**Hand-over after the visit: waiter robots for station restaurants**

The state railway's catering arm is short of waiting staff at peak hours. It wants a restaurant waiter robot: a friendly figure with a lit face that carries one tray from kitchen to table, speaks to the guests and returns. Staff choose the table on a touch screen. It buys by open tender, about 200 robots a year, in the middle price class. Common catalogue spares score points, and its own electricians do the repairs.

**Work**
- 10 kg on the tray; at least 360 x 230 mm of flat surface, 850 to 1,100 mm above the floor.
- A cruising speed of at least 0.5 m/s.
- Six hours of service on a charge. Their chargers give 24 V at 3 A; the draw should not pass 80 W.

**Room**
- At most 720 mm wide and 1,650 mm tall. It must turn round within a clear circle of 1.1 m.
- About 55 kg, since two people carry it over steps.

**Floor**
- Level tile, often wet near the kitchen (assume a friction of 0.3), with lips of 2 mm that it must cross from standstill with a full tray.
- The routes are already laid: magnetic tape 30 mm wide and 1.2 mm thick, with 125 kHz cards at the tables.

**People**
- It must notice people in its way. Anyone beside or behind it must be able to stop it, within 0.5 m from full speed with a full tray.
- Guests lean on things. With a full tray, 150 N pressed down on the middle of the tray's front edge must not lift any wheel.
- No cables may show. It is wiped daily with a wet cloth.

**Upkeep**
- One electrician must be able to change the batteries without taking the figure apart.

## Design

## What the tray does to the base

The robot faces -y, with the wheel axle at y = 0. The middle of the tray lies 290 mm ahead and its front edge 450 mm ahead. The load cases are:

- Full tray: 98 N x 0.29 m = 28 N m, tipping forward.
- A guest's hand: 150 N x 0.45 m = 68 N m more.
- Speeding up at 0.3 m/s² with about 71.5 kg in all: 21 N, plus about 18 N of rolling resistance, so 39 N.
- A 2 mm lip from standstill: about 92 N, an estimate still to be tested.

## Layout: turning in 1.1 m without falling on the guest

| Question | Taken | Rejected |
|---|---|---|
| Where to drive | Two wheels in the middle, 440 mm apart, and four castors | Wheels at the rear castors' line (y = 165): the tray's corner would sweep 1.29 m. From the middle it sweeps 0.98 m |
| Keeping grip | Sprung drive wheels | Rigid ones: over a hollow the castors carry the robot and the drive wheels lose their load |
| Path of the tray's load | A steel and aluminium frame inside the figure | Through the shells: 96 N m at the waist puts 920 N on each pair of screws, 104 mm apart, in 4 mm plastic that creeps |
| Energy | Two lead-acid blocks, 12.8 kg, 38 mm behind the axle | Lithium, about 4.5 kg: it saves 8.3 kg, but 5 kg of extra steel would be needed for the same hold on the floor, so a dearer battery gains only 3.3 kg |

The front castors trail to y = -153, and that is the line about which the robot tips. Fully loaded, its centre of mass is about 20 mm ahead of the axle. The weight holds it down with 701 N x 0.133 m = 93 N m, and the sprung wheels take away 264 N x 0.153 m = 40 N m. The remaining 53 N m, over a lever of 297 mm, allows 178 N on the tray's edge.

This needs a 9.2 kg steel block under the chassis's tail. Without it the rear castors would lift at about 80 N.

## Drive wheels that stay on wet tile

Each drive unit hangs on a trailing arm, with its pivot 80 mm ahead of the wheel. The spring gives 19.7 N/mm x 12.5 mm = 246 N at 36 mm from the pivot. With the unit's own weight, the wheel presses on the floor with 132 N. The travel is 8.5 mm down and 7.8 mm up.

Pulling presses the wheel down harder: 132 x 80 / (80 - 0.3 x 62.5) = 172 N. The two wheels can therefore pull 103 N at a friction of 0.3. Braking relieves them, which leaves 64 N.

| Per wheel, 125 mm diameter | Needed | Available |
|---|---|---|
| Speeding up, full tray | 1.2 N m | 2.7 N m rated |
| 2 mm lip | 2.9 N m | 3.4 N m peak |
| Grip of the clamp on the motor's shaft | 3.4 N m | 8 N m |

The wheel runs on its own 12 mm axle in two 6001 bearings, 22 mm apart between centres, so the wheel's load stays off the gearhead. With 172 N of load and 52 N of pull at the wheel, 180 N together, the outer bearing takes 180 x 44 / 22 = 360 N. The axle's end is slit and clamps the motor's 8 mm shaft. The clamp is tightened before the motor plate's screws, so that it centres the motor.

## Arms that hold the tray level

A 30 x 30 x 2 mm mast carries a 20 x 40 mm aluminium beam across the shoulders. Flat steel cores, 27 x 6 mm, run down and forward from it to the hands. Mast and cores see these stresses:

- Mast: 88 N m gives about 75 MPa, with the holes for its welded bosses counted as empty.
- Upper arm core: if one arm takes the whole push, 81 N m gives about 170 MPa at the elbow's screw holes. S235 yields at 235 MPa.

Two dowels set the beam on the mast, and hollow dowels round the core screws set the arms. Torso and head stand on the skirt alone. The beam passes through the torso with about 10 mm of air above and below, so the plastic can swell without tilting the tray. But 1% of the 1,060 mm from hem to beam would use it all up, so the torso's holes must be made wider. Soft foam closes the 4.5 mm gap at each shoulder.

The hem's screws run in radial slots with 3 mm of travel each way. That lets the skirt change by 1%.

## Making 200 a year

| Pieces | Material | Process, and what it asks |
|---|---|---|
| Skirt, torso, head, arms | PA6, 4 mm | Rotation-moulded: even wall, rounded shapes, openings cut afterwards |
| Hands, bezel, ears, caps, mast guide | PA12 | Laser-sintered: no tools, hollows allowed |
| Tray, rear covers | ABS | Vacuum-formed: shallow and open |
| Visor | Acrylic | Drawn over a dome |
| Chassis, decks, arm cores, most brackets | S235 | Laser-cut, bent where needed, drilled where fits matter |
| Mast | S235 | Sawn and welded; its head is drilled after welding |
| Carriers | 6061-T6 | Milled; both bearing seats are one bore |
| Hubs, seal caps | 6061-T6 | Turned |
| Axles | C45 | Turned; bearing seats ground |
| Tyres | Rubber | Pressed in a mould |

Injection moulds for a skirt 640 mm wide and over 900 mm tall are hard to justify at 200 a year.

## Bought parts, stopping and sensing

Gear motors, castors, bearings, batteries, tablet, loudspeaker, sonars, guide sensors and card reader are bought. So are the rail-mounted protection modules.

The guide sensors hang 24 mm above the tape, one ahead of the axle and one behind. Four sonars at 468 mm look ahead and to the front corners. The robot only drives ahead or turns on the spot.

There is one stop button between the shoulder blades and one on each hip, 720 mm up, with 75 mm of air under the elbow; down at the hem, at 109 mm, one would have to stoop. Any of them drops a relay, which cuts the drives and lays a 12 ohm resistor across their supply. The motors then brake with about 58 N at top speed, within the 64 N of wet grip. That force alone slows the loaded robot by 0.8 m/s²; the rear castors would lift at 1.8.

## Cables that nobody sees

The loom climbs through grommets in the chassis and decks to a panel on the mast, where every board socket faces the service hatch. Motor leads hang in a free bow below the chassis to take the suspension's travel, then are tied to a pillar. Leads to the tablet and face go up beside the mast.

## Building it, and getting back in

1. Fit counterweight, castors, sensors and drive units to the chassis, then posts and skirt ring.
2. Add decks, mast, panel and loudspeaker.
3. Join skirt, torso and head on the bench, lower them over the mast and screw down the hem.
4. Slide in the drivers' panel and the battery pack through the rear hatch.
5. Pass the beam through the shoulders, then fit arms, hands, tray and covers.

To change the batteries, the electrician removes a cover with six screws, pulls one plug, undoes two screws and slides the pan out.

## Check against the brief

| Target | Verdict |
|---|---|
| 10 kg on the tray | To be tested: mast and arm cores hold by calculation, tray and hands need a load test |
| Flat surface 360 x 230 mm, at 850 to 1,100 mm | Met: about 401 x 256 mm, at 966 mm |
| 0.5 m/s | Met: 0.72 m/s without load, and at least 0.72 x (1 - 0.56 / 3.4) = 0.60 m/s against 18 N of rolling resistance |
| Six hours | To be tested: an estimated 50 W of cruising takes 300 of 528 Wh. A steady 80 W would take 480 Wh, but blocks emptied in six hours give only about 460, so the mean must stay under 75 W |
| At most 80 W | To be tested: 80 W is the estimate for speeding up. The motors' current limits alone would allow 2 x 3.5 A x 24 V = 168 W, so the main board caps the two drives at 80 - 24 = 56 W together; the 24 W are for the electronics, at 1 A. The lip must be tested under that cap |
| 24 V, 3 A charger | Open: 3 A suits our 5 A fuse, but lead-acid needs about 29 V and our diode some more; the buyer must say what its chargers reach. Their leads need our three-pin plug |
| 720 mm wide, 1,650 mm tall | Met: 640 and 1,488 mm |
| Turns within 1.1 m | Met: 0.98 m |
| 55 kg | Missed: the parts add up to about 61.5 kg |
| 2 mm lip, full tray, wet | To be tested: 92 N needed, 103 N of grip. The drive wheels' own climb takes a friction of 0.26 out of 0.3, and must still be worked out |
| Tape and cards | To be tested: the sensors suit both, but must read tape at 24 mm and cards at 46 mm |
| Notices people | To be tested ahead; missed in turns, since nothing watches the tray's whole sweep; nothing looks behind |
| Stops within 0.5 m | To be tested: estimated 0.36 m, counting 18 N of rolling resistance. From beside it, the buttons on the hips are within a standing person's reach |
| 150 N on the tray's edge | Met by calculation: 178 N |
| No cables outside | Met: the whole loom runs inside the shells |
| Wet wiping | To be tested: covers are sealed, but the loudspeaker's holes are open and need a waterproof membrane behind them |
| Batteries changed by one person | Met: the 162 mm pan passes the 196 mm hatch; the pack weighs over 13 kg |
| Catalogue spares | Partly met: tyres, springs and boards are our own |
| Middle price class | Not shown: parts and work must be priced |
| Lit face, speech, touch screen | All drawn; loudness to be tested |

Weak spots, with what must change:

- The counterweight causes the excess mass. Without it the robot would weigh 52 kg and fail the leaning guest. The front castors must stand at least 55 mm further ahead, under a longer hem. Taking 6.5 kg off the block, 317 mm behind their present line, costs 64 N x 0.317 m = 20 N m of hold, and each 10 mm gives back (637 - 264) x 0.01 = 3.7 N m; the longer hem's own weight has still to be counted.
- A push at 1.1 m height against blocked castors lifts the rear ones at 53 / 1.1 = 48 N. It could fall on a guest, and the 55 mm only keep this figure. The castors must go further still, at 3.7 / 1.1 = 3.4 N for each 10 mm; how hard a push it must stand has to be settled, then tested with a full tray.
- If one arm takes the whole push, the elbow's two M6 screws carry 81 / 0.0172 = 4.7 kN each, so the joint may slip by 0.7° or more, from end to end of its play. Fitted dowels must hold it, and the core's stress be worked out anew with their holes.
- There is no parking brake, so it would creep down a ramp. The buyer must say whether it ever stands on one; if so, the motors need holding brakes.
- There is no bumper, and the tray sweeps outside the base as the robot turns. Added short-range sensors must watch the tray's whole sweep and halt the turn if someone is in it; sealed sonars are blind within about 0.2 m. The sensors' kind, number and places have still to be worked out.

Open points, not yet in the model that follows:

- These hold up its release: castors with hem and block, short-range sensors, elbow dowels, the torso's holes and the loudspeaker's membrane.

design.py (build123d, millimetres) builds the pieces and their assembly, and ends with product, the parts list, where each made piece names the folder of its shop programs. Its other words: bodies: what moves as one, the first standing still; joins: how the copies of a body hold; joints: a tree, each at 0 in the pose drawn; flexible: thin and springy; stops: copies that meet at the end of a range; rolls: how it runs on the floor; springs: their two ends; cables: drawn only; order: each copy with the way it comes from, and how far; show: about six seconds of the product at work; along: threaded on before the wire is fixed; in_place: wound, tied or threaded where it sits; carries: the load of its use; yearly: how many are made in a year; spec: the ratings, loads, sizes and flows of such a product; drives: what moves each axis; tools: tool points with their payload; tolerances: datums, sizes and fits that matter, by piece. Part 1 of 4:

FILE: design.py
"""Restaurant waiter robot: a tape-guided base with two sprung drive wheels, under a figure that carries one tray."""
import functools
import math

from build123d import *


# ---------------------------------------------------------------- sizes of the figure
WALL = 4
SIDES = (1, -1)  # the robot's left, then its right
CLEAR = {3: 3.4, 4: 4.5, 5: 5.5, 6: 6.6, 8: 9, 10: 10.6}  # clearance holes
DRILL_POINT = 0.3  # its height, in diameters
EDGE_BREAK = 0.5  # on the cut steel edges that a hand meets under the hem
RIVET_NUTS = {4: (6, 11), 5: (7, 12)}  # hole and length as set; countersunk, they lie flush in the shells
RIVET_SINK, RIVET_COLLAR = 1, 1.5
RIVET_THREAD_AT = WALL + RIVET_COLLAR
RIVET_HOLE = {m: hole for m, (hole, _) in RIVET_NUTS.items()}

# Skirt. Rows: height, half width, front, back, fullness; the back mirrors the front
SKIRT = [(25, 304, -259, 259, 2), (29, 314, -268, 268, 2), (38, 320, -273, 273, 2), (54, 318, -272, 272, 2),
         (80, 309, -263, 263, 2), (118, 286, -243, 243, 2), (170, 246, -208, 208, 2),
         (230, 201, -170, 170, 2), (300, 165, -140, 140, 2), (380, 146, -124, 124, 2), (460, 155, -127, 127, 2),
         (550, 180, -142, 142, 2), (640, 190, -145, 145, 2), (720, 176, -137, 137, 2), (790, 149, -120, 120, 2),
         (850, 128, -106, 106, 2), (893, 120, -101, 101, 2), (921, 119, -100, 100, 2), (936, 115, -96, 96, 2), (943, 105, -87, 87, 2)]
HEM_Z, WAIST_Z = 28, 940  # the waist seam lies behind the tray
HEM_OPENING, CASTOR_BAY = (276, 230), 64  # half axes; radius of the bays in which the castors swing
RELIEF = 0.6  # the front panel and the hip pockets stand proud
APRON = [(136, 15), (120, 100), (122, 165), (136, 215), (146, 266), (140, 320), (134, 380), (138, 445), (163, 525), (196, 590)]  # its edge: x, z
POCKET = [(19, 955), (34, 850), (50, 790), (64, 720), (58, 668), (30, 654)]  # its edge: y, z
POCKET_BORDER = 11
BUTTON_SEAT, BUTTON_TILT, BUTTON_FLAT = (179, 720), 18, 23  # on the hips: x, z of the boss's face; degrees above level; its radius
SONAR_Z, SONAR_D, SONAR_PROUD = 468, 25, 4
SONAR_HOLE, SONAR_L, SONAR_BARB = 22, 24, 8
SONARS = [(54, 16), (144, 62)]  # x, and degrees out from straight ahead
GRILLE_Z, GRILLE_HOLE, GRILLE_RINGS = 872, 5, [(54, 6), (104, 12)]  # pitch circles and their holes
# Covers on the back: y, z and tilt of the middle, width, height, heights of the lowest and highest screws
COVERS = {"Service cover": (146, 652, 0, 202, 404, (465, 839)), "Battery cover": (192, 250, 23, 244, 376, (88, 395))}
HATCHES = {"Service cover": (474, 830), "Battery cover": (100, 383)}  # sill and lintel of the opening behind each
HATCH_R, HATCH_T, HATCH_LAND, HATCH_GAP, HATCH_SCREW_INSET = 24, 2.75, 24, 3, 15
SEAL_TAPE, SEAL_INSET = (8, 4.5), 0.5  # foam tape all round each cover, outside its screws
CHARGE_X, CHARGE_Z, CHARGE_FLAT = 155, 150, 15  # boss of the charging socket
WAIST_OPENING = (110, 116)  # a straight driver reaches the neck's screws through it
WAIST_SCREWS = [(sx * 72, sy * 52) for sy in (-1, 1) for sx in SIDES]  # driven upward from inside the skirt
HEM_SCREWS = [(s * x, y) for x, y in ((40, -245), (260, -114), (278, 78), (105, 231)) for s in SIDES]
# The hem's screws are tightened on spacers that slide in radial slots of the ring, and a foam washer keeps the hem down on it:
# the skirt stays centred, and is free to swell or shrink by 1%
HEM_SPACER, HEM_WASHER, HEM_BUFFER_T, HEM_SLOT, HEM_TRAVEL = (8, 5.3, 6), (20, 5.3, 1.2), 3, 8.6, 3

# Torso. Rows as for the skirt
TORSO = [(937, 105, -87, 87, 2), (942, 116, -96, 93, 2.1), (952, 128, -103, 96, 2.4), (972, 143, -110, 99, 2.8), (1002, 158, -119, 104, 3.3),
         (1035, 171, -129, 112, 3.8), (1075, 177, -133, 114, 4), (1115, 177, -133, 113, 4), (1150, 174, -128, 107, 3.9),
         (1172, 158, -113, 92, 3.5), (1184, 128, -92, 68, 3), (1190, 90, -68, 40, 2.5)]
SHOULDER_X, CHEST_Y, BACK_Y, NECK_Z = 168, -120, 101, 1186  # the four flats
SCREEN_Z, BEZEL, BEZEL_R, BEZEL_LIP = 1087, (224, 132, 10), 9, 1.5
BEZEL_SLOT, BEZEL_SLOTS = (8, 3, 0.6), [(105.5, 7 + 14 * k) for k in range(3)]  # three dimples beside the screen
PLINTH_H, PLINTH_BORDER, PLINTH_DEEP, PLINTH_SLOPE = 2, 5, 8, 55  # the screen stands on a raised surround, which runs back into the chest at its corners
BREASTPLATE, BREASTPLATE_H = [(116, 1032), (116, 1012), (82, 954)], 1.5  # the raised panel that tapers down from the screen; its edge: x, z
TABLET, DISPLAY = (206, 116, 10.5), (170, 88, 1)
SCREEN_OPENING = (TABLET[0] + 3, TABLET[1] + 1.6, 6.5)  # routed in the chest, clear of the tablet, which the bezel locates
BEZEL_SCREWS = (80, 124)
BACK_PLATE, BACK_OPENING, BACK_SCREWS = (140, 146, 2), (104, 132, 8), (124, 110)
NECK_HOLE, NECK_PCD = 40, 72

# Head
HEAD_Y, HEAD_Z, HEAD_R, HEAD_RZ, NECK_R, NECK_BLEND = -24, 1348, 149, 140, 56, 22
VISOR_TILT, VISOR_SET, VISOR_T = 28, 33, 3  # the visor's rim looks up, and lies this far ahead of the centre
VISOR_GAP, VISOR_MIDDLE = 0.15, -2  # the rim's air, and its middle's place on the face
MAGNET, MAGNET_GRID = (8, 8), (248, 56)
VISOR_TAB = (116, 74, 2.4, 13.5)  # inner edge, length, underside, top
EAR_R, EAR_RISE, EAR_BACK = 41, 15, 5  # EAR_BACK: degrees behind the centre
EAR_HOLE = 20
FACE_HOLE = 40  # cable way behind the face

# Arms, in their own frame: x outward from the upper arm's middle. Rows: front y, z; back y, z; inner x, outer x; fullness
ARM = [(-12, 1154, 18, 1154, -66, -44, 2), (-30, 1150, 36, 1150, -70, -6, 2.3), (-43, 1138, 49, 1138, -66, 22, 2.6),
       (-52, 1116, 58, 1116, -58, 41, 3), (-54, 1085, 60, 1085, -48, 45, 3), (-51, 1045, 58, 1045, -39, 41, 3),
       (-46, 1002, 54, 1002, -35, 39, 2.8), (-43, 963, 51, 958, -33, 34, 2.6), (-41, 933, 49, 912, -36, 35, 2.6),
       (-41, 915, 44, 868, -39, 39, 2.6), (-45, 904, 22, 834, -39, 39, 2.5), (-53, 898, -16, 817, -38, 37, 2.4),
       (-63, 898, -58, 819, -37, 34, 2.2), (-80, 904, -96, 833, -35, 33, 2), (-108, 914, -132, 851, -33, 32, 2),
       (-146, 926, -168, 872, -30, 30, 2), (-186, 937, -202, 892, -27, 27, 2), (-222, 949, -236, 908, -27, 27, 2)]
ARM_X, ARM_TOE = 208, 10  # the forearms point inward
# Arms, hands and tray ride on the steel frame alone, torso and head on the skirt. The beam has 10 mm of air up and down and 14 fore and aft
# in the torso's holes. Sideways a fork at the waist centres the torso on the mast; swelling, scatter and play then take 3 of each arm's gap
BEAM_Z, BEAM_HOLE, ARM_GAP = 1088, 70, 4.5
# Soft foam fills that gap. Its corners: y, z from the beam, radius
GASKET, GASKET_HOLE, GASKET_T = [(57, 64, 26), (-46, 64, 40), (-43, -16, 120), (-18, -100, 18), (51, 4, 60)], 56, 6
SOCKET_HOLE, SOCKET_SPIGOT, SOCKET_COLLAR, SOCKET_WALL, SOCKET_PLAY = 54, 6, 10, 2.6, 0.4  # an arm's socket on the beam
SOCKET_SCREW_X, SOCKET_TIP = 42, 14
SHOULDER_CAP, ELBOW_CAP = (40, 0, BEAM_Z), (35, -7, 866)  # seats of the round caps
CAP_D, CAP_H = 54, 7
EPAULETTE, EPAULETTE_AT, EPAULETTE_H = (72, 32), (-48, 3, 1116), 2  # the raised plate on each shoulder: half axes, middle, height
CAP_HOLE, CAP_SPIGOT, CAP_WALL, CAP_PLAY = 38, 5.5, 1.5, 0.3
CAP_RING, CAP_GROOVE, CAP_RING_AT = (33.5, 2.5), (33.8, 3.2), 2.5  # O-ring, squeezed 16%; its groove's root and width; its depth in the hole
CAP_LEAD, CAP_LEAD_ANGLE = 1.5, 20  # the hole's lead-in, ISO 3601-2: its mouth is wider than the ring, and its edges are sanded round
CAP_MOUTH = CAP_HOLE + 2 * CAP_LEAD * math.tan(math.radians(CAP_LEAD_ANGLE))
WRIST, FOREARM_RISE, WRIST_HOLE, WRIST_SPIGOT = (-180, 912), 16, 34, 5
CORE_Y, PLUG_Z, PLUG_HOLE = -3, 826, 34  # way in for the upper core, under the elbow

# Tray and hands
TRAY_W, TRAY_D, TRAY_R, TRAY_Y, TRAY_TOP = 465, 320, 42, -290, 983
TRAY_H, TRAY_T, TRAY_RIM, TRAY_SLOPE = 22, 4.8, 7, 22
TRAY_Z = TRAY_TOP - TRAY_H
PAD_T, PAD_D, PAD_INSERT = 8, 20, (5.6, 5.7)  # the insert's hole and length
BUFFER_T, BUFFER_SQUEEZED = 3, 2.5
TRAY_SPACER, TRAY_WASHER = (6, 4.3, 10), (9, 4.3, 0.8)  # each screw is tightened on its spacer, and ends 2.8 under the tray
BUFFER_Z = TRAY_Z - PAD_T - BUFFER_SQUEEZED
PALM_Z = TRAY_Z - 4
TRAY_SCREWS = (-250, -314)  # y in the arm's frame
PALM = [(-207, 922, 27, 22), (-232, 935, 35, 21), (-258, 944, 41, 17), (-286, 947, 40, 12)]  # y, z, half width, half height
FINGERS, FINGER_R = [(-28.5, 52), (-9.5, 63), (9.5, 66), (28.5, 58)], 10  # x, length
PALM_GRIP, HAND_GRIP = TRAY_SPACER[2] - BUFFER_SQUEEZED, 17  # over the washers of the tray's screws, and under the head of the hand's
THUMB, THUMB_SPREAD, HAND_WALL = 50, 40, 1.2

# Bow tie
CLOTH_T, BAND_H, STITCH = 2, 16, 0.5  # the stitches draw the knot into the band
BOW_W, BOW_H, BOW_WAIST, BOW_DEEP, BOW_Y, BOW_Z, KNOT_W = 130, 48, 18, 18, -124, 1201, 18

# Face
FACE_Y, FACE_Z, FACE = -110, 1339, (184, 124, 36)  # front of its board; the lit window with its corner radius
EYE_X, EYE_W, EYE_Z, EYE_RISE = 42, 54, 15, 19
SMILE_R, SMILE_Z, SMILE_STEP = 34, -43, 14
LEDS = ([(s * EYE_X + EYE_W * k / 6, EYE_Z + EYE_RISE * (1 - abs(k) / 3)) for s in SIDES for k in range(-3, 4)]
        + [(SMILE_R * math.sin(math.radians(SMILE_STEP * k)), SMILE_Z + SMILE_R * (1 - math.cos(math.radians(SMILE_STEP * k)))) for k in range(-3, 4)])
LED_PITCH = 2.54
FACE_GAP, FACE_FRAME_W, LED_SPACER = 12, 5, (4.5, 7)  # blue lamps on the board light the window across this gap; eyes and smile stand on spacers
MASK, MASK_SCREWS = (140, 132), [(-30, 46), (30, 46)]
FOAM, FOAM_R, FOAM_SQUEEZED = (60, 20, 3), 2, 2

PLATE_T, SHEET_T = 5, 2
CHASSIS_Z, CHASSIS, WHEEL_NOTCH = 100, (270, 226), (198, 62)  # underside; half axes; where the notches begin, half their width
FLOOR_Z = CHASSIS_Z + PLATE_T
# The castors stand as far out as they can swing inside the hem. With 10 kg on the tray all four stay down
# to a slope of 10 degrees ahead and sideways, in a stop of 1.8 m/s2, and with 175 N more on the tray's edge. It overturns at 18 degrees or 310 N.
# That takes 12.6 J; stopped dead at top speed it has 8.2, and rocks back before the hem meets the floor
CASTOR_AXES = [(s * x, y) for s in SIDES for x, y in ((168, 141), (100, -177))]
WEIGHT, WEIGHT_Y, WEIGHT_SCREWS, WEIGHT_THREAD = (168, 100, 70), 164, (90, 70), 18  # a steel block under the chassis's tail, against the tray's load
WEIGHT_R = 2  # the bar's rolled edges
WEIGHT_RELIEF, SUNK_HEAD = (8, 4), 11.2  # room for the tips of the pan's screws; ISO 10642 M5
RING, RING_T = (313, 267), 4
POSTS = [(s * x, y) for s in SIDES for x, y in ((230, -100), (238, 80), (96, 194))] + [(0, -205)]
PILLAR_D, PILLAR_THREAD, LONG_PILLAR = 16, 18, 200
SHORT_PILLAR = CHASSIS_Z - HEM_Z
LOWER_PILLARS, UPPER_PILLARS = (208, 128), (150, 92)
LOWER_DECK, UPPER_DECK = (248, 156, 24), (248, 136, 60)  # width, depth, corner radius
LOWER_DECK_Z = FLOOR_Z + LONG_PILLAR
UPPER_DECK_Z = LOWER_DECK_Z + PLATE_T + SHORT_PILLAR
GROMMET_HOLE, GROMMET_BORE, DECK_GROMMET_X, CHASSIS_GROMMETS = 30, 24, 104, (244, 76)
# The battery pack: two blocks, their fuse and a plug on a pan that slides out at the back. It lies behind the axle, against the tray's load
BATTERY, BATTERY_POST, BATTERY_Y = (181, 77, 167), (79, 27, 162), 38  # 12 V 22 Ah block
BATTERY_X, BATTERY_Z = BATTERY[1] / 2, FLOOR_Z + SHEET_T
POST_D, POST_H = 12, 6
BOOT, BOOT_SLEEVE, BOOT_LEAD_Z, BOOT_TURN = (16, 14, 2), (7, 4, 10), 8, 24  # over each post: across, high, wall; outside, bore and reach of its sleeve
STRAP_W, STRAP_SCREW_X, STRAP_PAD_Z = 25, 112, 175  # foam pads in each strap press on its block from above and from both ends
PAN, PAN_Y, PAN_SCREWS = (162, 282, 20), 57, [(s * 65, 155) for s in SIDES]
ANGLE_FOOT, ANGLE_LIP, ANGLE_W, ANGLE_SCREWS, ANGLE_PLAY = 24, 14, 170, (9, 50), 0.5  # the pan's nose goes under this angle
CONNECTOR, CONNECTOR_AT, CONNECTOR_HOLES, CONNECTOR_NOSE = (48, 35, 16), (-18, 178), 19, 15  # SB50 pattern
FUSE, FUSE_Z, FUSE_OFFSET, FUSE_TAB = (14, 34, 14), 215, 17, 2.5

WHEEL_D, WHEEL_W, HUB_D, MOTOR_X = 125, 32, 105, 146
AXLE_Z = WHEEL_D / 2
# Along the axle from the motor's face: motor plate, carrier, bearings, cap, wheel
MOTOR_PLATE_T, BEARING_AT, SLEEVE_L, WHEEL_AT = 3, 26, 14, 58
BEARING_BORE, BEARING_D, BEARING_W = 12, 28, 8  # 6001-2RS
CARRIER_END = BEARING_AT + 2 * BEARING_W + SLEEVE_L
HUB_AT = CARRIER_END + SLEEVE_L
# The carrier is a trailing arm: its wheel presses harder as it pulls, and less as it brakes
CARRIER, SWING_L, SWING_T, SWING_NOSE = (56, 50), 80, 20, 12  # body; pivot to axle; thickness of the arm; its end beyond the pivot
CARRIER_RECESS, CARRIER_CHAMBER, CARRIER_THROAT, KEY_HOLE = (41, 9), (30, 15), 24, 8  # the recess reaches the middle of the key holes
MOTOR_PLATE_SCREWS, KEY_AT = (44, 38), 80
# The axle's end is a clamp hub: its M4 screw, class 12.9 at 4.5 N m, grips the motor's shaft with 8 N m, against 3.4 at the peak
CLAMP_X, CLAMP_AT, CLAMP_SEAT, CLAMP_END = 7.5, 12, 4.5, 18  # the screw's place, its seat over the slit, the jaw's end
SLIT, SLIT_SAW, SLIT_SAW_AT = 1.5, 25, (15.5, 14)  # width; diameter and last place of the saw, whose arc ends the slit
KEY_B, KEY_L, KEY_T1, KEY_T2 = 4, 16, 2.5, 1.8  # DIN 6885 A
COUPLING_D, COLLAR_D, HUB_RECESS, AXLE_WASHER = 22, 17, 54, (20, CLEAR[5], 3)
SEAL_CAP_D, SEAL_CAP_T, SEAL_CAP_BORE, SEAL_CAP_PCD = 48, 9.5, 24, 39
PIVOT_D, PIVOT_BORE, PIVOT_L, PIVOT_HOLE = 11.94, 6.2, 55.4, 6.1  # the sleeve is clamped in the clevis: 0.06 of play in the bushes, 0.8 endwise
NOSE_STEP = 0.2  # the seats of the bushes' flanges lie back from the carrier's sides
PIVOT_AT = (MOTOR_PLATE_T + CARRIER_END - PIVOT_L) / 2
CLEVIS_T, CLEVIS_SCREWS = 3, 28
GUIDE_AT, GUIDE_ARM, GUIDE_HOLE = 40, 36, 15  # a second sleeve, this far behind the pivot, guides the spring and passes clear through the arm
GUIDE_WASHER, DROOP_WASHER_T, BUMP_PAD = (18, 6.4, 1.6), 3, (12, 4)  # the washer is ISO 7093
GUIDE_Z = CHASSIS_Z - PIVOT_L
# 19.7 N/mm, 246 N as fitted. With the unit's weight each wheel presses with 132 N, and with 106 N at the foot of a 1:12 ramp, 6.5 mm down.
# On wet tile, at a friction of 0.3, the two brake with up to 64 N and pull with up to 103; loaded, a 2 mm lip takes 92
SPRING_D, SPRING_WIRE, SPRING_COILS, SPRING_FREE = 22, 2.8, 4.5, 40
SPRING_Z = AXLE_Z + SWING_T / 2
SPRING_FITTED = CHASSIS_Z - SPRING_Z
MOTOR_LEAD, ENCODER_LEAD = 5.4, 4  # 2 x 0.75 and 4 x 0.14 mm2
TIE, TIE_HEAD, TIE_HEIGHTS, TIE_TURN, TIE_SPREAD = (4.8, 1.2), (6, 7, 7.5), (160, 205), -60, 28  # ties hold both on a long pillar; degrees round it, and between them

GUIDE_BAR, GUIDE_BAR_Y, GUIDE_BAR_Z, GUIDE_BAR_SCREWS = (170, 17, 24), 58, 25, 70  # Hall bars, 24 mm over the tape
READER, READER_Y, READER_SCREWS, READER_DROP = (44, 84, 14), -150, 68, 40
READER_Z = CHASSIS_Z - READER_DROP - READER[2]

BEAM = (20, 40)
MAST, MAST_WALL, MAST_TOP = 30, 2, 1115
MAST_HEAD, MAST_HEAD_T = (96, 40), 6
MAST_Y = -(MAST + BEAM[0]) / 2 - MAST_HEAD_T
MAST_Z = UPPER_DECK_Z + 2 * PLATE_T
MAST_FOOT, MAST_SCREWS, BEAM_SCREWS, CORE_SCREWS = (90, 72), (68, 50), (52, 22), 22
# Dowels set the tray's level and keep it: two in the mast's head, to 0.1 degree of roll, and a hollow one round each core screw, to 0.15 of pitch
DOWEL, DOWEL_HOLE, DOWELS = (6, 20), 6.1, [(s * 38, BEAM_SCREWS[1] / 2) for s in SIDES]  # ISO 2338 m6
CORE_DOWEL, CORE_DOWEL_TIGHT, CORE_DOWEL_SEAT, CORE_DOWEL_HOLE = (10, 8.4, 12), 0.01, 6.5, 10.05  # m6 in H7; the screw's head shuts it in
FORK_T, FORK_EAR, FORK_EAR_T, FORK_BRIDGE, FORK_TIP, FORK_PLAY, FORK_LEAD = 10, 9, 4, 16, -23, 0.25, 4  # the mast guide
BOSS_D, BOSS_HOLE, BOSS_THREAD = 12, 12.1, 15
CORE_T, ELBOW_HOLE, CLINCH_HOLE = 6, 6.1, 4.2
CORE_W, ELBOW_Z, ELBOW_SCREWS, TANG_L, TANG_W, HAND_SCREW = 27, 862, [(7, 5), (-7, -5)], 52, 14, 22
FOREARM_L = (CORE_Y - WRIST[0]) / math.cos(math.radians(FOREARM_RISE))
PANEL, PANEL_Z, PANEL_SCREWS = (160, 400), 650, (-190, -78, 190)
RAIL_Z, RAIL_L, RAIL_SCREWS, MODULE_W = 515, 140, 124, 18  # EN 60715, 35 x 7.5
HOLDER, HOLDER_WAY, HOLDER_Z = (20, 14, 12), (16, 6, 7), 900  # cable holder; its way: width, height, middle over the base
PANEL_HOLDERS = [(-s * 68, 160) for s in SIDES]
MODULES = ("Charge fuse", "Charge diode", "Breaker", "Battery guard", "Relay", "Terminal block")
DRIVER_PANEL = (170, 64)  # upright between the decks, behind the battery cover
RESISTOR, RESISTOR_AT, RESISTOR_HOLES, RESISTOR_FOOT, RESISTOR_TAGS = (50, 16, 16), (-16, 40), (39.7, 21.4), 2, 70
SPEAKER_Y, SPEAKER_SCREWS = -88, (800, 816)

BOARD_T, STANDOFF_H = 1.6, 8
# Boards: width, height, pitches of the four screws
BOARDS = {"Main board": (130, 90, 84, 80), "Driver board": (62, 56, 52, 46), "Converter board": (110, 60, 100, 50),
          "Sonar board": (64, 50, 54, 40), "Voice board": (64, 50, 54, 40), "Face board": (*FACE[:2], 90, 36)}
BOARD_R = {name: FACE[2] if name == "Face board" else 3 for name in BOARDS}
DRIVER_BOARDS = [("Driver board", s * 34, 0) for s in SIDES]
PANEL_BOARDS = [("Main board", 0, -15), ("Sonar board", 44, 80), ("Voice board", -44, 80), ("Converter board", 0, 145)]  # every socket faces the service hatch
PLUGS = {"Main board": {"power": (-24, -38), "stop": (0, -38), "reader": (24, -38), "left drive": (-58, -20), "front bar": (-58, 2), "voice": (-58, 24),
                        "right drive": (58, -20), "rear bar": (58, 2), "sonar": (58, 24), "tablet": (-24, 38), "usb": (-8, 38), "face": (20, 38)},
         "Driver board": {"power": (0, -21), "motor": (0, 21), "encoder": (-17, 13), "signal": (-26, 0)},
         "Converter board": {"in": (-47, 0), "out": (48, 0)},
         "Sonar board": {"main": (0, -19), 1: (-9, 19), 2: (9, 19), 3: (-27, 0), 4: (27, 0)},
         "Voice board": {"main": (0, -19), "speaker": (-8, 19), "audio": (10, 19)},
         "Face board": {"main": (66, 0)}}


# ---------------------------------------------------------------- sculpted bodies
UP = (Align.CENTER, Align.CENTER, Align.MIN)
DOWN = (Align.CENTER, Align.CENTER, Align.MAX)


def sin(degrees):
    return math.sin(math.radians(degrees))


def cos(degrees):
    return math.cos(math.radians(degrees))


def grid(dx, dy):
    return [(sx * dx / 2, sy * dy / 2) for sx in SIDES for sy in SIDES]


def circle_of(pcd, count, start=0):
    return [(pcd / 2 * cos(start + 360 * k / count), pcd / 2 * sin(start + 360 * k / count)) for k in range(count)]


def oval(turn, y0, z0, y1, z1, x0, x1, n):
    """A point of the section that runs from a front point to a back point, x0 to x1 wide. n: 2 an ellipse, 4 nearly square."""
    full = (abs(sin(turn)) ** n + abs(cos(turn)) ** n) ** (-1 / n)
    return Vector(x0 + x1 + (x1 - x0) * full * sin(turn), y0 + y1 + (y1 - y0) * full * cos(turn), z0 + z1 + (z1 - z0) * full * cos(turn)) / 2


def faired(values):
    """The batten curve through a column of sizes, as a function of the row number."""
    last, slopes = len(values) - 1, [0] * len(values)
    for _ in range(20):
        for k in range(last + 1):
            near = [i for i in (k - 1, k + 1) if 0 <= i <= last]
            slopes[k] = sum(3 * (values[i] - values[k]) * (i - k) - slopes[i] for i in near) / (2 * len(near))

    def at(row):
        k = min(max(int(row), 0), last - 1)
        t = row - k
        return (1 - t) ** 2 * ((1 + 2 * t) * values[k] + t * slopes[k]) + t * t * ((3 - 2 * t) * values[k + 1] + (t - 1) * slopes[k + 1])
    return at


@functools.cache
def surface(name):
    """Point and outward normal on a shell, from the angle round it and the row number."""
    rows = ARM if name == "arm" else [(front, z, back, z, -half, half, n) for z, half, front, back, n in {"skirt": SKIRT, "torso": TORSO}[name][::-1]]
    columns = [faired(c) for c in zip(*rows)]

    def point(turn, row):
        return oval(turn, *(column(row) for column in columns))

    def normal(turn, row):
        return (point(turn + 0.1, row) - point(turn - 0.1, row)).cross(point(turn, row + 0.01) - point(turn, row - 0.01)).normalized()
    return point, normal, len(rows) - 1


@functools.cache
def skin(name, depth=0):
    """The loft through a shell's rows, or a second loft that lies depth under it."""
    point, normal, last = surface(name)
    rings = []
    for row in (k / 3 for k in range(3 * last + 1)):
        points = [point(turn, row) - normal(turn, row) * depth for turn in range(15, 375, 6)]
        if row in (0, last):  # it ends in flat faces
            middle, across = sum(points, Vector()) / len(points), (point(0, row) - point(180, row)).cross(Vector(1, 0, 0)).normalized()
            points = [p - across * (p - middle).dot(across) for p in points]
        rings.append(points + points[:1])
    side = Face.make_surface_from_array_of_points(rings, tol=0.05, min_deg=3)
    return Solid(Shell([side, *(Face(Wire([edge])) for edge in side.edges() if (edge @ 0 - edge @ 1).length < 0.01)])).fix()


def on_skirt(x, z, way):
    """Where the skirt's front (way -1) or back (way 1) passes x, z: a plane that looks outward."""
    point, normal, last = surface("skirt")
    row = last / 2
    for k in range(2, 24):
        row += math.copysign(last / 2 ** k, point(0, row).Z - z)
    turn = math.degrees(math.atan2(x, way * math.sqrt(point(90, row).X ** 2 - x ** 2)))
    return facing(point(turn, row), normal(turn, row))


def facing(origin, normal):
    """A plane that looks along a normal, with its y upward."""
    return Plane(origin, x_dir=Vector(0, 0, 1).cross(Vector(normal)), z_dir=normal)


def spot(plane, x, y):
    return plane.shift_origin(plane.from_local_coords((x, y)))


def drilled(holes):
    """Drill bodies for a list of (plane, diameter): each goes through one wall, and those of the rivet nuts are countersunk."""
    drills = [Solid.make_cylinder(d / 2, 2 * drill_reach(d), plane.offset(-drill_reach(d))) for plane, d in holes]
    return [drill.fuse(Solid.make_cone(d / 2, d / 2 + 2 * RIVET_SINK, 2 * RIVET_SINK, plane.offset(-RIVET_SINK))) if d in RIVET_HOLE.values() else drill
            for drill, (plane, d) in zip(drills, holes)]


def drill_reach(d):
    return 8 + d / 3


BUTTON_PLANES = [facing((s * BUTTON_SEAT[0], 0, BUTTON_SEAT[1]), (s * cos(BUTTON_TILT), 0, sin(BUTTON_TILT))) for s in SIDES]
CHARGE_PLANE = on_skirt(CHARGE_X, CHARGE_Z, 1).offset(RELIEF)
HATCH_PLANES = {name: facing((0, y, z), (0, cos(tilt), sin(tilt))) for name, (y, z, tilt, *_) in COVERS.items()}
CHEST_PLANE = facing((0, CHEST_Y, SCREEN_Z), (0, -1, 0))
BACK_PLANE = facing((0, BACK_Y, SCREEN_Z), (0, 1, 0))
HEAD_CENTRE = Vector(0, HEAD_Y, HEAD_Z)
VISOR_PLANE = facing(HEAD_CENTRE, (0, -cos(VISOR_TILT), sin(VISOR_TILT))).offset(VISOR_SET)
EAR_PLANES = [facing(HEAD_CENTRE, (s * cos(EAR_BACK), sin(EAR_BACK), 0)) for s in SIDES]
ARM_PLACES = [Location((s * ARM_X, 0, 0), (0, 0, -s * ARM_TOE)) for s in SIDES]
SHOULDER_PLANES = [facing((s * SHOULDER_X, 0, BEAM_Z), (s, 0, 0)) for s in SIDES]
ARM_ROOT = Plane(ARM_PLACES[0].inverse() * SHOULDER_PLANES[0].offset(ARM_GAP).location)  # the flat that faces the torso's, in the arm's frame
CAP_PLANES = [facing(seat, (1, 0, 0)) for seat in (SHOULDER_CAP, ELBOW_CAP)]
WRIST_PLANE = facing((0, *WRIST), (0, -cos(FOREARM_RISE), sin(FOREARM_RISE)))


@functools.cache
def sonar_planes():
    return [facing(on_skirt(s * x, SONAR_Z, -1).origin, (s * sin(turn), -cos(turn), 0)) for x, turn in SONARS for s in SIDES]


@functools.cache
def hatch_screws(name):
    """Two in the top edge, two in the bottom edge, and one in each side."""
    width, _, (low, high) = COVERS[name][3:]
    side = width / 2 - HATCH_SCREW_INSET
    return [on_skirt(s * x, z, 1) for s in SIDES for x, z in ((side - HATCH_R, low), (side, (low + high) / 2), (side - HATCH_R, high))]


def hatch_opening(name):
    """It is cut straight from behind: its plane, and its width, height and corner radius."""
    (y, _, _, width, *_), (sill, lintel) = COVERS[name], HATCHES[name]
    return facing((0, y, (sill + lintel) / 2), (0, 1, 0)), (width - 2 * HATCH_LAND, lintel - sill, HATCH_R / 2)


def skirt_body(depth=0):
    """The skirt as moulded: its outside, or with depth the room inside its wall."""
    whole, sunk = skin("skirt", depth), skin("skirt", depth + RELIEF)
    with BuildPart() as flanks:  # they lie back from the front and rear panels
        with BuildSketch(Plane.XZ):
            with BuildLine():
                edge = Spline([(x - 0.95 * depth, z) for x, z in APRON])
                Polyline(edge @ 1, (400, APRON[-1][1]), (400, APRON[0][1]), edge @ 0)
            make_face()
            mirror(about=Plane.YZ)
        extrude(amount=300, both=True)
        add(sunk, mode=Mode.SUBTRACT)
    pockets = []
    for step in (0, 1):  # a border, and the pocket's panel inside it
        with BuildPart() as pocket:
            with BuildSketch(Plane.YZ.offset(60)):
                with BuildLine():
                    edge = Spline([(s * y * (1 - depth / 110), z) for s in SIDES for y, z in POCKET[::s]], mode=Mode.PRIVATE)
                    inset = step * POCKET_BORDER + 0.45 * depth
                    edge = Spline([edge @ (k / 40) + (edge % (k / 40)).cross(Vector(0, 0, inset)) for k in range(41)])
                    Line(edge @ 1, edge @ 0)
                make_face()
            extrude(amount=200)
            add(whole.moved(Pos((step + 1) * RELIEF, 0, 0)), mode=Mode.INTERSECT)
            mirror(about=Plane.YZ)
        pockets.append(pocket.part)
    with BuildPart() as body:
        add(whole)
        add(flanks.part, mode=Mode.SUBTRACT)
        for pocket in pockets:
            add(pocket)
        for plane, r, slope in [*((p, BUTTON_FLAT, 45) for p in BUTTON_PLANES), (CHARGE_PLANE, CHARGE_FLAT, 30)]:  # bosses
            top = r - depth * sin(slope / 2) / cos(slope / 2)
            with Locations(plane.offset(-depth)):
                Cone(top + 22 * cos(slope) / sin(slope), top, 22, align=DOWN)
        with Locations((0, 0, HEM_Z + depth)):
            Box(800, 800, WAIST_Z - HEM_Z - 2 * depth, align=UP, mode=Mode.INTERSECT)
    return body.part


def skirt_holes():
    grille = [(0, 0)] + [p for pcd, count in GRILLE_RINGS for p in circle_of(pcd, count, 90)]
    return [*((p, SONAR_HOLE) for p in sonar_planes()),
            *((on_skirt(x, GRILLE_Z + z, -1), GRILLE_HOLE) for x, z in grille),
            *((p, 16.2) for p in [*BUTTON_PLANES, CHARGE_PLANE]),  # IEC 60947-5-1 and GX16 panel holes
            *((p, 8) for name in COVERS for p in hatch_screws(name)),
            *((Plane((x, y, WAIST_Z)), CLEAR[5]) for x, y in WAIST_SCREWS),
            *((Plane((x, y, HEM_Z), z_dir=(0, 0, -1)), RIVET_HOLE[5]) for x, y in HEM_SCREWS)]


def make_skirt():
    outside, room, holes = skirt_body(), skirt_body(WALL), drilled(skirt_holes())
    with BuildPart() as skirt:
        add(outside)
        add(room, mode=Mode.SUBTRACT)
        with BuildSketch(Plane.XY.offset(HEM_Z)):
            Ellipse(*HEM_OPENING)
            with Locations(CASTOR_AXES):
                Circle(CASTOR_BAY)
        with BuildSketch(Plane.XY.offset(WAIST_Z)):
            RectangleRounded(*WAIST_OPENING, 20)
        extrude(amount=WALL + 1, both=True, mode=Mode.SUBTRACT)
        for plane, sizes in map(hatch_opening, HATCHES):
            with BuildSketch(plane):
                RectangleRounded(*sizes)
            extrude(amount=120, both=True, mode=Mode.SUBTRACT)
        add(holes, mode=Mode.SUBTRACT)
    return skirt.part


def torso_body(depth=0):
    whole, front, border = skin("torso", depth), CHEST_Y + PLINTH_H, PLINTH_BORDER - depth * sin(PLINTH_SLOPE / 2) / cos(PLINTH_SLOPE / 2)
    with BuildPart() as breastplate:
        with BuildSketch(Plane.XZ):
            Polygon(*[(s * x, z) for s in SIDES for x, z in BREASTPLATE[::-s]], align=None)
            if depth:
                offset(amount=-1.1 * depth)
        extrude(amount=200)
        add(whole.moved(Pos(0, -BREASTPLATE_H, 0)), mode=Mode.INTERSECT)
    with BuildPart() as body:
        add(whole)
        add(breastplate.part)
        with Locations((0, (front + BACK_Y) / 2, WAIST_Z + depth)):  # flats for waist, neck, chest, back plate and arms
            Box(2 * (SHOULDER_X - depth), BACK_Y - front - 2 * depth, NECK_Z - WAIST_Z - 2 * depth, align=UP, mode=Mode.INTERSECT)
        for back, wider in ((0, border), (PLINTH_DEEP, border + PLINTH_DEEP * cos(PLINTH_SLOPE) / sin(PLINTH_SLOPE))):
            with BuildSketch(CHEST_PLANE.offset(-depth - back)):
                RectangleRounded(BEZEL[0] + 2 * wider, BEZEL[1] + 2 * wider, BEZEL_R + wider)
        loft(ruled=True)
    return body.part


def torso_holes():
    neck = Plane((0, HEAD_Y, NECK_Z))
    return [(neck, NECK_HOLE), *((spot(neck, *p), CLEAR[5]) for p in circle_of(NECK_PCD, 3, 90)),
            *((plane, BEAM_HOLE) for plane in SHOULDER_PLANES),
            *((spot(CHEST_PLANE, *p), CLEAR[3]) for p in grid(*BEZEL_SCREWS)),
            *((spot(BACK_PLANE, *p), RIVET_HOLE[4]) for p in grid(*BACK_SCREWS)),
            *((Plane((x, y, WAIST_Z), z_dir=(0, 0, -1)), RIVET_HOLE[5]) for x, y in WAIST_SCREWS)]


def make_torso():
    outside, room, holes = torso_body(), torso_body(WALL), drilled(torso_holes())
    with BuildPart() as torso:
        add(outside)
        add(room, mode=Mode.SUBTRACT)
        with BuildSketch(CHEST_PLANE):
            RectangleRounded(*SCREEN_OPENING)
        with BuildSketch(BACK_PLANE):
            RectangleRounded(*BACK_OPENING)
        with BuildSketch(Plane.XY.offset(WAIST_Z)):
            RectangleRounded(*WAIST_OPENING, 20)
        extrude(amount=WALL + 2, both=True, mode=Mode.SUBTRACT)
        add(holes, mode=Mode.SUBTRACT)
    return torso.part


def arm_body(depth=0):
    whole = skin("arm", depth)
    with BuildPart() as epaulette:
        with BuildSketch(Plane(EPAULETTE_AT)):
            Ellipse(EPAULETTE[0] - depth, EPAULETTE[1] - 0.85 * depth)
        extrude(amount=50)
        add(whole.moved(Pos(0, 0, EPAULETTE_H)), mode=Mode.INTERSECT)
    with BuildPart() as body:
        add(whole)
        add(epaulette.part)
        with Locations(ARM_ROOT.offset(depth)):
            Box(200, 260, 80, align=DOWN, mode=Mode.SUBTRACT)
        with Locations(WRIST_PLANE.offset(-depth), *(plane.offset(-depth) for plane in CAP_PLANES)):
            Box(180, 130, 60, align=UP, mode=Mode.SUBTRACT)
    return body.part


def arm_holes():
    root = Plane(ARM_ROOT.origin, x_dir=-ARM_ROOT.x_dir, z_dir=-ARM_ROOT.z_dir)
    return [(root, SOCKET_HOLE), (WRIST_PLANE, WRIST_HOLE),
            *((plane, CAP_HOLE) for plane in CAP_PLANES),
            (Plane((0, CORE_Y, PLUG_Z), z_dir=(0, 0, -1)), PLUG_HOLE)]


@functools.cache
def make_left_arm():
    outside, room, holes = arm_body(), arm_body(WALL), drilled(arm_holes())
    with BuildPart() as arm:
        add(outside)
        add(room, mode=Mode.SUBTRACT)
        add(holes, mode=Mode.SUBTRACT)
        with Locations(CAP_PLANES):
            Cone(CAP_HOLE / 2, CAP_MOUTH / 2, CAP_LEAD, align=DOWN, mode=Mode.SUBTRACT)
    return arm.part


def make_right_arm():
    return mirror(make_left_arm(), Plane.YZ)


def make_arm_socket():
    """Its spigot is bonded into the arm's root; its collar slides over the shoulder beam, and its tongue is screwed to the beam's back."""
    length = SHOULDER_X + ARM_GAP - SOCKET_SCREW_X
    deep, high = (size + SOCKET_PLAY for size in BEAM)
    with BuildPart() as socket:
        Cylinder(SOCKET_HOLE / 2 - 0.1, SOCKET_SPIGOT, align=UP)
        chamfer(socket.edges().group_by(Axis.Z)[-1], 1)
        with Locations((-SOCKET_PLAY / 2, 0)):
            Box(deep + 2 * SOCKET_WALL, high + 2 * SOCKET_WALL, SOCKET_COLLAR, align=DOWN)
            fillet(socket.edges().filter_by(Axis.Z).group_by(SortBy.LENGTH)[-1], SOCKET_WALL)
            Box(deep, high, length, mode=Mode.SUBTRACT)
        chamfer(socket.faces().sort_by(Axis.Z)[0].inner_wires()[0].edges().sort_by(Axis.X)[:3], 0.8)
        with BuildSketch(Plane.YZ.offset(BEAM[0] / 2)):
            half = [(high / 2, -SOCKET_COLLAR), (SOCKET_TIP / 2, -length - SOCKET_TIP / 2)]
            Polygon(*[(s * y, z) for s in SIDES for y, z in half[::-s]], align=None)
            with Locations((0, -length)):
                Circle(CLEAR[5] / 2, mode=Mode.SUBTRACT)
        extrude(amount=SOCKET_WALL)
    return socket.part


def make_shoulder_gasket():
    """Stuck on the arm's root; the torso slides on it."""
    with BuildPart() as gasket:
        with BuildSketch() as outline:
            Polygon(*[corner[:2] for corner in GASKET], align=None)
            for y, z, r in GASKET:
                fillet(outline.vertices().sort_by_distance((y, z, 0))[0], r)
            Circle(GASKET_HOLE / 2, mode=Mode.SUBTRACT)
        extrude(amount=GASKET_T)
    return gasket.part


def make_mast_guide():
    """A fork under the waist, on its two front screws. It leaves the mast free up and down and fore and aft."""
    (x, y), root = WAIST_SCREWS[0], -WAIST_OPENING[1] / 2
    half = [(MAST / 2 + FORK_BRIDGE, root - FORK_BRIDGE), (x + FORK_EAR, y - FORK_EAR), (x + FORK_EAR, y + FORK_EAR), (MAST / 2 + FORK_BRIDGE, FORK_TIP)]
    with BuildPart() as fork:
        with BuildSketch() as outline:
            Polygon(*[(s * u, v) for s in SIDES for u, v in half[::s]], align=None)
            fillet(outline.vertices(), FORK_EAR)
            with Locations((0, root)):
                Rectangle(MAST + 2 * FORK_PLAY, -root, align=(Align.CENTER, Align.MIN), mode=Mode.SUBTRACT)
        extrude(amount=-FORK_T)
        chamfer(fork.edges().group_by(Axis.Z)[0].filter_by(Axis.Y).filter_by_position(Axis.X, -MAST, MAST), FORK_LEAD)
        with Locations([(s * (x - FORK_EAR + 20), y, -FORK_EAR_T) for s in SIDES]):
            Box(40, 60, FORK_T, align=DOWN, mode=Mode.SUBTRACT)
        with Locations(WAIST_SCREWS[:2]):
            Hole(CLEAR[5] / 2)
    return fork.part


def head_ball(depth=0, neck=True):
    with BuildPart() as ball:
        with BuildSketch(Plane(HEAD_CENTRE, (1, 0, 0), (0, -1, 0))) as half:
            Ellipse(HEAD_R - depth, HEAD_RZ - depth)
            if neck:
                with Locations((0, NECK_Z - HEAD_Z + depth)):
                    Rectangle(2 * (NECK_R - depth), HEAD_R, align=(Align.CENTER, Align.MIN))
                fillet(half.vertices().group_by(Axis.Y)[1], NECK_BLEND + depth)
            split(bisect_by=Plane.YZ)
        revolve(axis=Axis(HEAD_CENTRE, (0, 0, 1)))
    return ball.part


def head_body(depth=0):
    return split(head_ball(depth), VISOR_PLANE.offset(-depth), Keep.BOTTOM)


def head_holes():
    neck = Plane((0, HEAD_Y, NECK_Z), x_dir=(-1, 0, 0), z_dir=(0, 0, -1))
    return [(neck, NECK_HOLE), *((spot(neck, *p), RIVET_HOLE[5]) for p in circle_of(NECK_PCD, 3, 90)), (VISOR_PLANE, FACE_HOLE),
            *((spot(VISOR_PLANE, x, VISOR_MIDDLE + y), MAGNET[0] + 0.1) for x, y in grid(*MAGNET_GRID)),
            *((spot(VISOR_PLANE, *p), RIVET_HOLE[4]) for p in MASK_SCREWS), *((p.offset(HEAD_R), EAR_HOLE) for p in EAR_PLANES)]


def make_head():
    outside, room, holes = head_body(), head_body(WALL), drilled(head_holes())
    with BuildPart() as head:
        add(outside)
        add(room, mode=Mode.SUBTRACT)
        add(holes, mode=Mode.SUBTRACT)
    return head.part


def make_visor():
    outside, room = [head_ball(depth, neck=False).moved(VISOR_PLANE.location.inverse()) for depth in (0, VISOR_T)]
    with BuildPart() as visor:
        add(outside)
        add(room, mode=Mode.SUBTRACT)
        split(bisect_by=Plane.XY)
    return visor.part


def make_visor_tab():
    """Bonded inside the visor's rim. Each pocket holds a magnet and goes over its partner on the head."""
    room = head_ball(VISOR_T + 0.15, neck=False).moved(VISOR_PLANE.location.inverse())
    inner, length, under, top = VISOR_TAB
    with BuildPart() as tab:
        with Locations((inner, VISOR_MIDDLE, under)):
            Box(HEAD_R - inner, length, top - under, align=(Align.MIN, Align.CENTER, Align.MIN))
        add(room, mode=Mode.INTERSECT)
        with Locations([(x, VISOR_MIDDLE + y, 0) for x, y in grid(*MAGNET_GRID)[:2]]):
            Cylinder(MAGNET[0] / 2 + 0.15, 2 * MAGNET[1] - WALL, align=UP, mode=Mode.SUBTRACT)
            Cone(MAGNET[0] / 2 + 1.2, MAGNET[0] / 2 + 0.3, MAGNET[1] - WALL + 0.5, align=UP, mode=Mode.SUBTRACT)
    return tab.part


def make_ear():
    """About the head's centre: a shallow drum that lies on the head, with a spigot."""
    seat, top, spigot = math.sqrt((HEAD_R + 0.2) ** 2 - EAR_R ** 2), HEAD_R + EAR_RISE, EAR_HOLE / 2 - 0.1
    with BuildPart() as ear:
        with BuildSketch(Plane.XZ) as half:
            with BuildLine():
                RadiusArc((0, top), (EAR_R - 8, top - 5), 110)
                Polyline((EAR_R - 8, top - 5), (EAR_R, seat), (EAR_R - 2, seat + 0.6), (EAR_R - 10.5, top - 7.5), (spigot, top - 3), (spigot, HEAD_R - 5),
                         (spigot - 0.8, HEAD_R - 6), (spigot - 2, HEAD_R - 6), (spigot - 2, top - 2.5), (0, top - 2.5), (0, top))
            make_face()
            fillet(half.vertices().sort_by_distance((EAR_R - 8, top - 5, 0))[0], 6)
        revolve(axis=Axis.Z)
    return ear.part


def make_joint_cap():
    """The disc on a shoulder or an elbow. It plugs the hole through which the core's screws are driven:
    its O-ring grips the drilled bore with about 50 N, whatever the wall's thickness from 3.2 up."""
    rim, roof, land, root = CAP_D / 2, CAP_H - 3.5, CAP_HOLE / 2 - CAP_PLAY, CAP_GROOVE[0] / 2
    top, bottom = (s * CAP_GROOVE[1] / 2 - CAP_RING_AT for s in SIDES)
    with BuildPart() as cap:
        with BuildSketch(Plane.XZ) as half:
            with BuildLine():
                RadiusArc((0, CAP_H), (rim - 2, CAP_H - 2.5), 125)
                Polyline((rim - 2, CAP_H - 2.5), (rim, 0), (rim - 2.5, 0), (rim - 4, roof - 0.7), (root, roof),
                         (root, top + CAP_WALL), (land, top + CAP_WALL), (land, top), (root, top), (root, bottom), (land, bottom),
                         (land, 0.5 - CAP_SPIGOT), (land - 0.5, -CAP_SPIGOT), (root - CAP_WALL, -CAP_SPIGOT), (root - CAP_WALL, roof + 0.5), (0, roof + 1.5), (0, CAP_H))
            make_face()
            fillet(half.vertices().sort_by_distance((rim - 2, CAP_H - 2.5, 0))[0], 3)
        revolve(axis=Axis.Z)
    return cap.part


def tray_bed(depth=0):
    """All that lies under the tray's top, or with depth under its bottom."""
    slope = TRAY_SLOPE / (TRAY_H - TRAY_T)
    grow = depth * (math.hypot(1, slope) - slope)
    with BuildPart() as bed:
        with Locations((0, 0, -10)):
            Box(TRAY_W + 80, TRAY_D + 80, 10 + TRAY_H - depth, align=UP)
        for z, inset in ((TRAY_T - depth, TRAY_RIM + TRAY_SLOPE - grow), (TRAY_H - depth, TRAY_RIM - grow)):
            with BuildSketch(Plane.XY.offset(z)):
                RectangleRounded(TRAY_W - 2 * inset, TRAY_D - 2 * inset, TRAY_R - inset)
        loft(ruled=True, mode=Mode.SUBTRACT)
        fillet(bed.faces().sort_by(Axis.Z)[-1].inner_wires()[0].edges(), 8 - depth)
        fillet(bed.edges().group_by(Axis.Z)[1], 8 + depth)
    return bed.part

def make_tray():
    top, bottom = tray_bed(), tray_bed(TRAY_T)
    with BuildPart() as tray:
        with BuildSketch(Plane.XY.offset(-1)):
            RectangleRounded(TRAY_W, TRAY_D, TRAY_R)
        extrude(amount=TRAY_H + 2)
        add(top, mode=Mode.INTERSECT)
        add(bottom, mode=Mode.SUBTRACT)
    return tray.part


# ---------------------------------------------------------------- covers and fittings of the figure
FOREARM_PLANE = Plane(WRIST_PLANE.origin, x_dir=-WRIST_PLANE.z_dir, z_dir=(1, 0, 0))  # x runs back along the forearm


def hand_body(depth=0):
    """Palm up under the tray."""
    knuckles, finger_z = PALM[-1][0] + 12, PALM_Z - FINGER_R - 0.5
    with BuildPart() as body:
        with BuildSketch(WRIST_PLANE.offset(-depth)):
            Ellipse(27 - depth, 24 - depth)
        for y, z, half_w, half_h in PALM:
            with BuildSketch(facing((0, y + depth * (y == PALM[-1][0]), z), (0, -1, 0))):
                Ellipse(half_w - depth, half_h - depth)
        loft()
        digits = [(facing((x, knuckles, finger_z), (0, -1, 0)), length) for x, length in FINGERS]
        digits.append((facing((18, PALM[1][0] + 6, finger_z - 4), (sin(THUMB_SPREAD), -cos(THUMB_SPREAD), 0.05)), THUMB + 18))
        for plane, length in digits:
            with BuildSketch(Plane(plane.origin, plane.y_dir, plane.x_dir)):
                with Locations((0, length / 2)):
                    RectangleRounded(2 * (FINGER_R - depth), length - 2 * depth, FINGER_R - 2 - depth)
                split(bisect_by=Plane.YZ)
            revolve(axis=Axis(plane.origin, plane.z_dir))
        split(bisect_by=Plane.XY.offset(PALM_Z - depth), keep=Keep.BOTTOM)
    return body.part


@functools.cache
def make_left_hand():
    """A thin skin round a spine that takes the tray's load to the core."""
    outside, inside = hand_body(), hand_body(HAND_WALL)
    with BuildPart() as room:
        add(inside)
        with Locations((0, WRIST[0], PALM_Z)):
            Box(CORE_T + 4.6, 2 * (WRIST[0] - PALM[-1][0]), 140, mode=Mode.SUBTRACT)
        with Locations([(0, y, PALM_Z) for y in TRAY_SCREWS]):
            Cylinder(PAD_D / 2 + 2.5, 20, mode=Mode.SUBTRACT)
            Cylinder(7, 80, mode=Mode.SUBTRACT)
        with Locations(spot(FOREARM_PLANE, -HAND_SCREW, 0)):
            Cylinder(7, 50, align=DOWN, mode=Mode.SUBTRACT)
    with BuildPart() as hand:
        add(outside)
        with Locations((0, TRAY_SCREWS[1], PALM_Z)):
            Cylinder(PAD_D / 2 + 3, 2 * FINGER_R + 2, align=DOWN)
        add(room.part, mode=Mode.SUBTRACT)
        with Locations(WRIST_PLANE.offset(-WRIST_SPIGOT)):  # the spigot carries the arm's shell at the wrist
            Cylinder(WRIST_HOLE / 2 - 0.3, WRIST_SPIGOT + HAND_WALL / 2, align=UP)
            Cone(WRIST_HOLE / 2 - 1.1, WRIST_HOLE / 2 - 0.3, 1, align=DOWN)
        with BuildSketch(FOREARM_PLANE):  # socket for the core's tip
            half = [(WRIST_SPIGOT + 2, CORE_W / 2 + 0.3), (1, CORE_W / 2 + 0.3), (-TANG_L - 1, TANG_W / 2)]
            Polygon(*[(x, s * y) for s in SIDES for x, y in half[::s]], align=None)
        extrude(amount=CORE_T / 2 + 0.25, both=True, mode=Mode.SUBTRACT)
        with Locations(spot(FOREARM_PLANE, -HAND_SCREW, 0)):
            Cylinder(CLEAR[5] / 2, 12, mode=Mode.SUBTRACT)
            Cylinder(CLEAR[5] / 2, 40, align=DOWN, mode=Mode.SUBTRACT)
            with Locations((0, 0, -HAND_GRIP)):
                Cylinder(5, 30, align=DOWN, mode=Mode.SUBTRACT)
        with Locations([(0, y, BUFFER_Z) for y in TRAY_SCREWS]):  # seats of the tray's buffers
            Cylinder(PAD_D / 2 + 1, 20, align=UP, mode=Mode.SUBTRACT)
            Cylinder(TRAY_SPACER[0] / 2 + 0.3, 40, mode=Mode.SUBTRACT)
            with Locations((0, 0, -PALM_GRIP)):
                Cylinder(TRAY_WASHER[0] / 2 + 0.6, 30, align=DOWN, mode=Mode.SUBTRACT)
    return hand.part


def make_right_hand():
    return mirror(make_left_hand(), Plane.YZ)


def make_elbow_plug():
    """Closes the core's way in, flush with the arm."""
    outside, room = skin("arm"), skin("arm", WALL)
    with BuildPart() as plug:
        with Locations((0, CORE_Y, PLUG_Z)):
            Cylinder(PLUG_HOLE / 2 - 0.1, 50)
        add(outside, mode=Mode.INTERSECT)
        add(room, mode=Mode.SUBTRACT)
    return plug.part


def cover_holes(name):
    return [(Plane(HATCH_PLANES[name].location.inverse() * p.location), CLEAR[5]) for p in hatch_screws(name)]


def cover(name):
    """It follows the skirt, and squeezes its seal until it lies on the flanges of six well nuts."""
    outside, under = [skin("skirt", depth).moved(HATCH_PLANES[name].location.inverse()) for depth in (-HATCH_GAP - HATCH_T, -HATCH_GAP)]
    holes = drilled(cover_holes(name))
    with BuildPart() as part:
        with BuildSketch():
            RectangleRounded(*COVERS[name][3:5], HATCH_R)
        extrude(amount=90, both=True)
        add(outside, mode=Mode.INTERSECT)
        add([under, *holes], mode=Mode.SUBTRACT)
    return part.part


def cover_seal(name):
    """Self-adhesive tape inside the cover's edge, its ends butted at the bottom. It gives 1.5, more than skirt and cover stray together."""
    back, face = [skin("skirt", depth).moved(HATCH_PLANES[name].location.inverse()) for depth in (-HATCH_GAP, SEAL_TAPE[1] - HATCH_GAP)]
    with BuildPart() as seal:
        with BuildSketch():
            RectangleRounded(*(size - 2 * SEAL_INSET for size in COVERS[name][3:5]), HATCH_R - SEAL_INSET)
            offset(amount=-SEAL_TAPE[0], mode=Mode.SUBTRACT)
        extrude(amount=90, both=True)
        add(back, mode=Mode.INTERSECT)
        add(face, mode=Mode.SUBTRACT)
    return seal.part


def make_service_seal():
    return cover_seal("Service cover")


def make_battery_seal():
    return cover_seal("Battery cover")


def make_service_cover():
    return cover("Service cover")


def make_battery_cover():
    return cover("Battery cover")


def make_bezel():
    with BuildPart() as bezel:
        with BuildSketch():
            RectangleRounded(*BEZEL[:2], BEZEL_R)
        extrude(amount=BEZEL[2])
        fillet(bezel.edges().group_by(Axis.Z)[-1], 2)
        with BuildSketch():
            RectangleRounded(TABLET[0] + 0.8, TABLET[1] + 0.8, 6.4)
        extrude(amount=BEZEL[2] - BEZEL_LIP, mode=Mode.SUBTRACT)
        with BuildSketch():
            RectangleRounded(TABLET[0] - 5, TABLET[1] - 5, 4)
        extrude(amount=BEZEL[2], mode=Mode.SUBTRACT)
        with BuildSketch(Plane.XY.offset(BEZEL[2])):
            with Locations(BEZEL_SLOTS):
                SlotOverall(*BEZEL_SLOT[:2])
        extrude(amount=-BEZEL_SLOT[2], mode=Mode.SUBTRACT)
        with Locations(grid(*BEZEL_SCREWS)):
            Cylinder(1.15, BEZEL[2] - 2, align=UP, mode=Mode.SUBTRACT)
    return bezel.part


def flat(width, height, radius, t, *holes):
    """A round-cornered plate; holes are (diameter, points)."""
    with BuildPart() as plate:
        with BuildSketch():
            RectangleRounded(width, height, radius)
            for d, points in holes:
                with Locations(points):
                    Circle(d / 2, mode=Mode.SUBTRACT)
        extrude(amount=t)
    return plate.part


def tube(outer, bore, length, edge=0):
    with BuildPart() as part:
        Cylinder(outer / 2, length, align=UP)
        if edge:
            chamfer(part.edges().filter_by(GeomType.CIRCLE), edge)
        Hole(bore / 2)
    return part.part


def make_tablet_clamp():
    return flat(BEZEL_SCREWS[0] + 14, BEZEL_SCREWS[1] + 11, 5, SHEET_T, (CLEAR[3], grid(*BEZEL_SCREWS)), (36, [(0, 0)]))


BACK_STOP, POWER_SWITCH = (0, 30), (0, -32)


def make_back_plate():
    return flat(*BACK_PLATE[:2], 16, BACK_PLATE[2], (CLEAR[4], grid(*BACK_SCREWS)), (16.2, [BACK_STOP]), (22.2, [POWER_SWITCH]))


def make_tray_pad():
    return tube(PAD_D, PAD_INSERT[0], PAD_T)


def make_tray_buffer():
    return tube(PAD_D, TRAY_SPACER[0], BUFFER_T)  # it hugs the spacer


def make_hem_buffer():
    return tube(HEM_WASHER[0], HEM_SPACER[0], HEM_BUFFER_T)


def make_foam_pad():
    return flat(*FOAM[:2], FOAM_R, FOAM[2])


def make_face_mask():
    with BuildPart() as mask:
        with BuildSketch():
            with Locations((0, VISOR_MIDDLE)):
                Ellipse(*MASK)
                with Locations(grid(*MAGNET_GRID)):
                    Circle(MAGNET[0] / 2 + 0.2, mode=Mode.SUBTRACT)
            Circle(FACE_HOLE / 2, mode=Mode.SUBTRACT)
            with Locations(MASK_SCREWS):
                Circle(CLEAR[4] / 2, mode=Mode.SUBTRACT)
        extrude(amount=SHEET_T)
    return mask.part


def make_face_frame():
    """Foam, self-adhesive on both faces: it carries the diffuser, and keeps the blue light behind it."""
    with BuildPart() as frame:
        with BuildSketch():
            RectangleRounded(*FACE)
            offset(amount=-FACE_FRAME_W, mode=Mode.SUBTRACT)
        extrude(amount=FACE_GAP)
    return frame.part


def make_diffuser():
    return flat(*FACE, SHEET_T, (5.5, LEDS))


# ---------------------------------------------------------------- bent sheet
class Fold:
    """A strip bent across its width. corners: x, z of its underside's sharp corners, the first leg along x from the origin."""

    def __init__(self, corners, t=SHEET_T, r=SHEET_T):
        self.t, self.r = t, r
        points = [Vector(x, 0, z) for x, z in corners]
        ways = [(b - a).normalized() for a, b in zip(points, points[1:])]
        self.angles = [round(math.degrees(math.atan2(a.X * b.Z - a.Z * b.X, a.dot(b))), 3) for a, b in zip(ways, ways[1:])]
        backs = [0, *((r + t * (a > 0)) * math.tan(math.radians(abs(a) / 2)) for a in self.angles), 0]
        self.legs = [(b - a).length - s - e for a, b, s, e in zip(points, points[1:], backs, backs[1:])]
        self.on = [Plane(p, way, (-way.Z, 0, way.X)) for p, way in zip(points, ways)]  # each leg's underside, from its corner
        self.planes = [spot(plane, back, 0) for plane, back in zip(self.on, backs)]

    def side(self):
        """The side view, to be extruded across the width."""
        edges = [Edge.make_line(*(self.planes[k].from_local_coords((x, 0, z)) for z in (0, self.t))) for k, x in ((0, 0), (-1, self.legs[-1]))]
        for z in (0, self.t):
            ends = [[plane.from_local_coords((x, 0, z)) for x in (0, leg)] for plane, leg in zip(self.planes, self.legs)]
            edges += [Edge.make_line(*pair) for pair in ends]
            edges += [Edge.make_tangent_arc(a[1], plane.x_dir, b[0]) for a, b, plane in zip(ends, ends[1:], self.planes)]
        return Face(Wire.combine(edges, tol=1e-4)[0])


def bent(fold, width, *holes):
    """A bracket of even width; holes are (leg, diameter, points)."""
    side = fold.side()
    with BuildPart() as part:
        extrude(side, amount=width / 2, both=True)
        for leg, d, points in holes:
            with BuildSketch(fold.on[leg]):
                with Locations(points):
                    Circle(d / 2)
            extrude(amount=fold.t, mode=Mode.SUBTRACT)
    return part.part


STRAP_HALF, STRAP_END, STRAP_H = BATTERY[0] / 2 + FOAM_SQUEEZED, STRAP_SCREW_X + 9, BATTERY[2] + FOAM_SQUEEZED
STRAP_FOLD = Fold([(STRAP_END + x, z) for x, z in [(-STRAP_END, 0), (-STRAP_HALF, 0), (-STRAP_HALF, STRAP_H), (STRAP_HALF, STRAP_H), (STRAP_HALF, 0), (STRAP_END, 0)]])
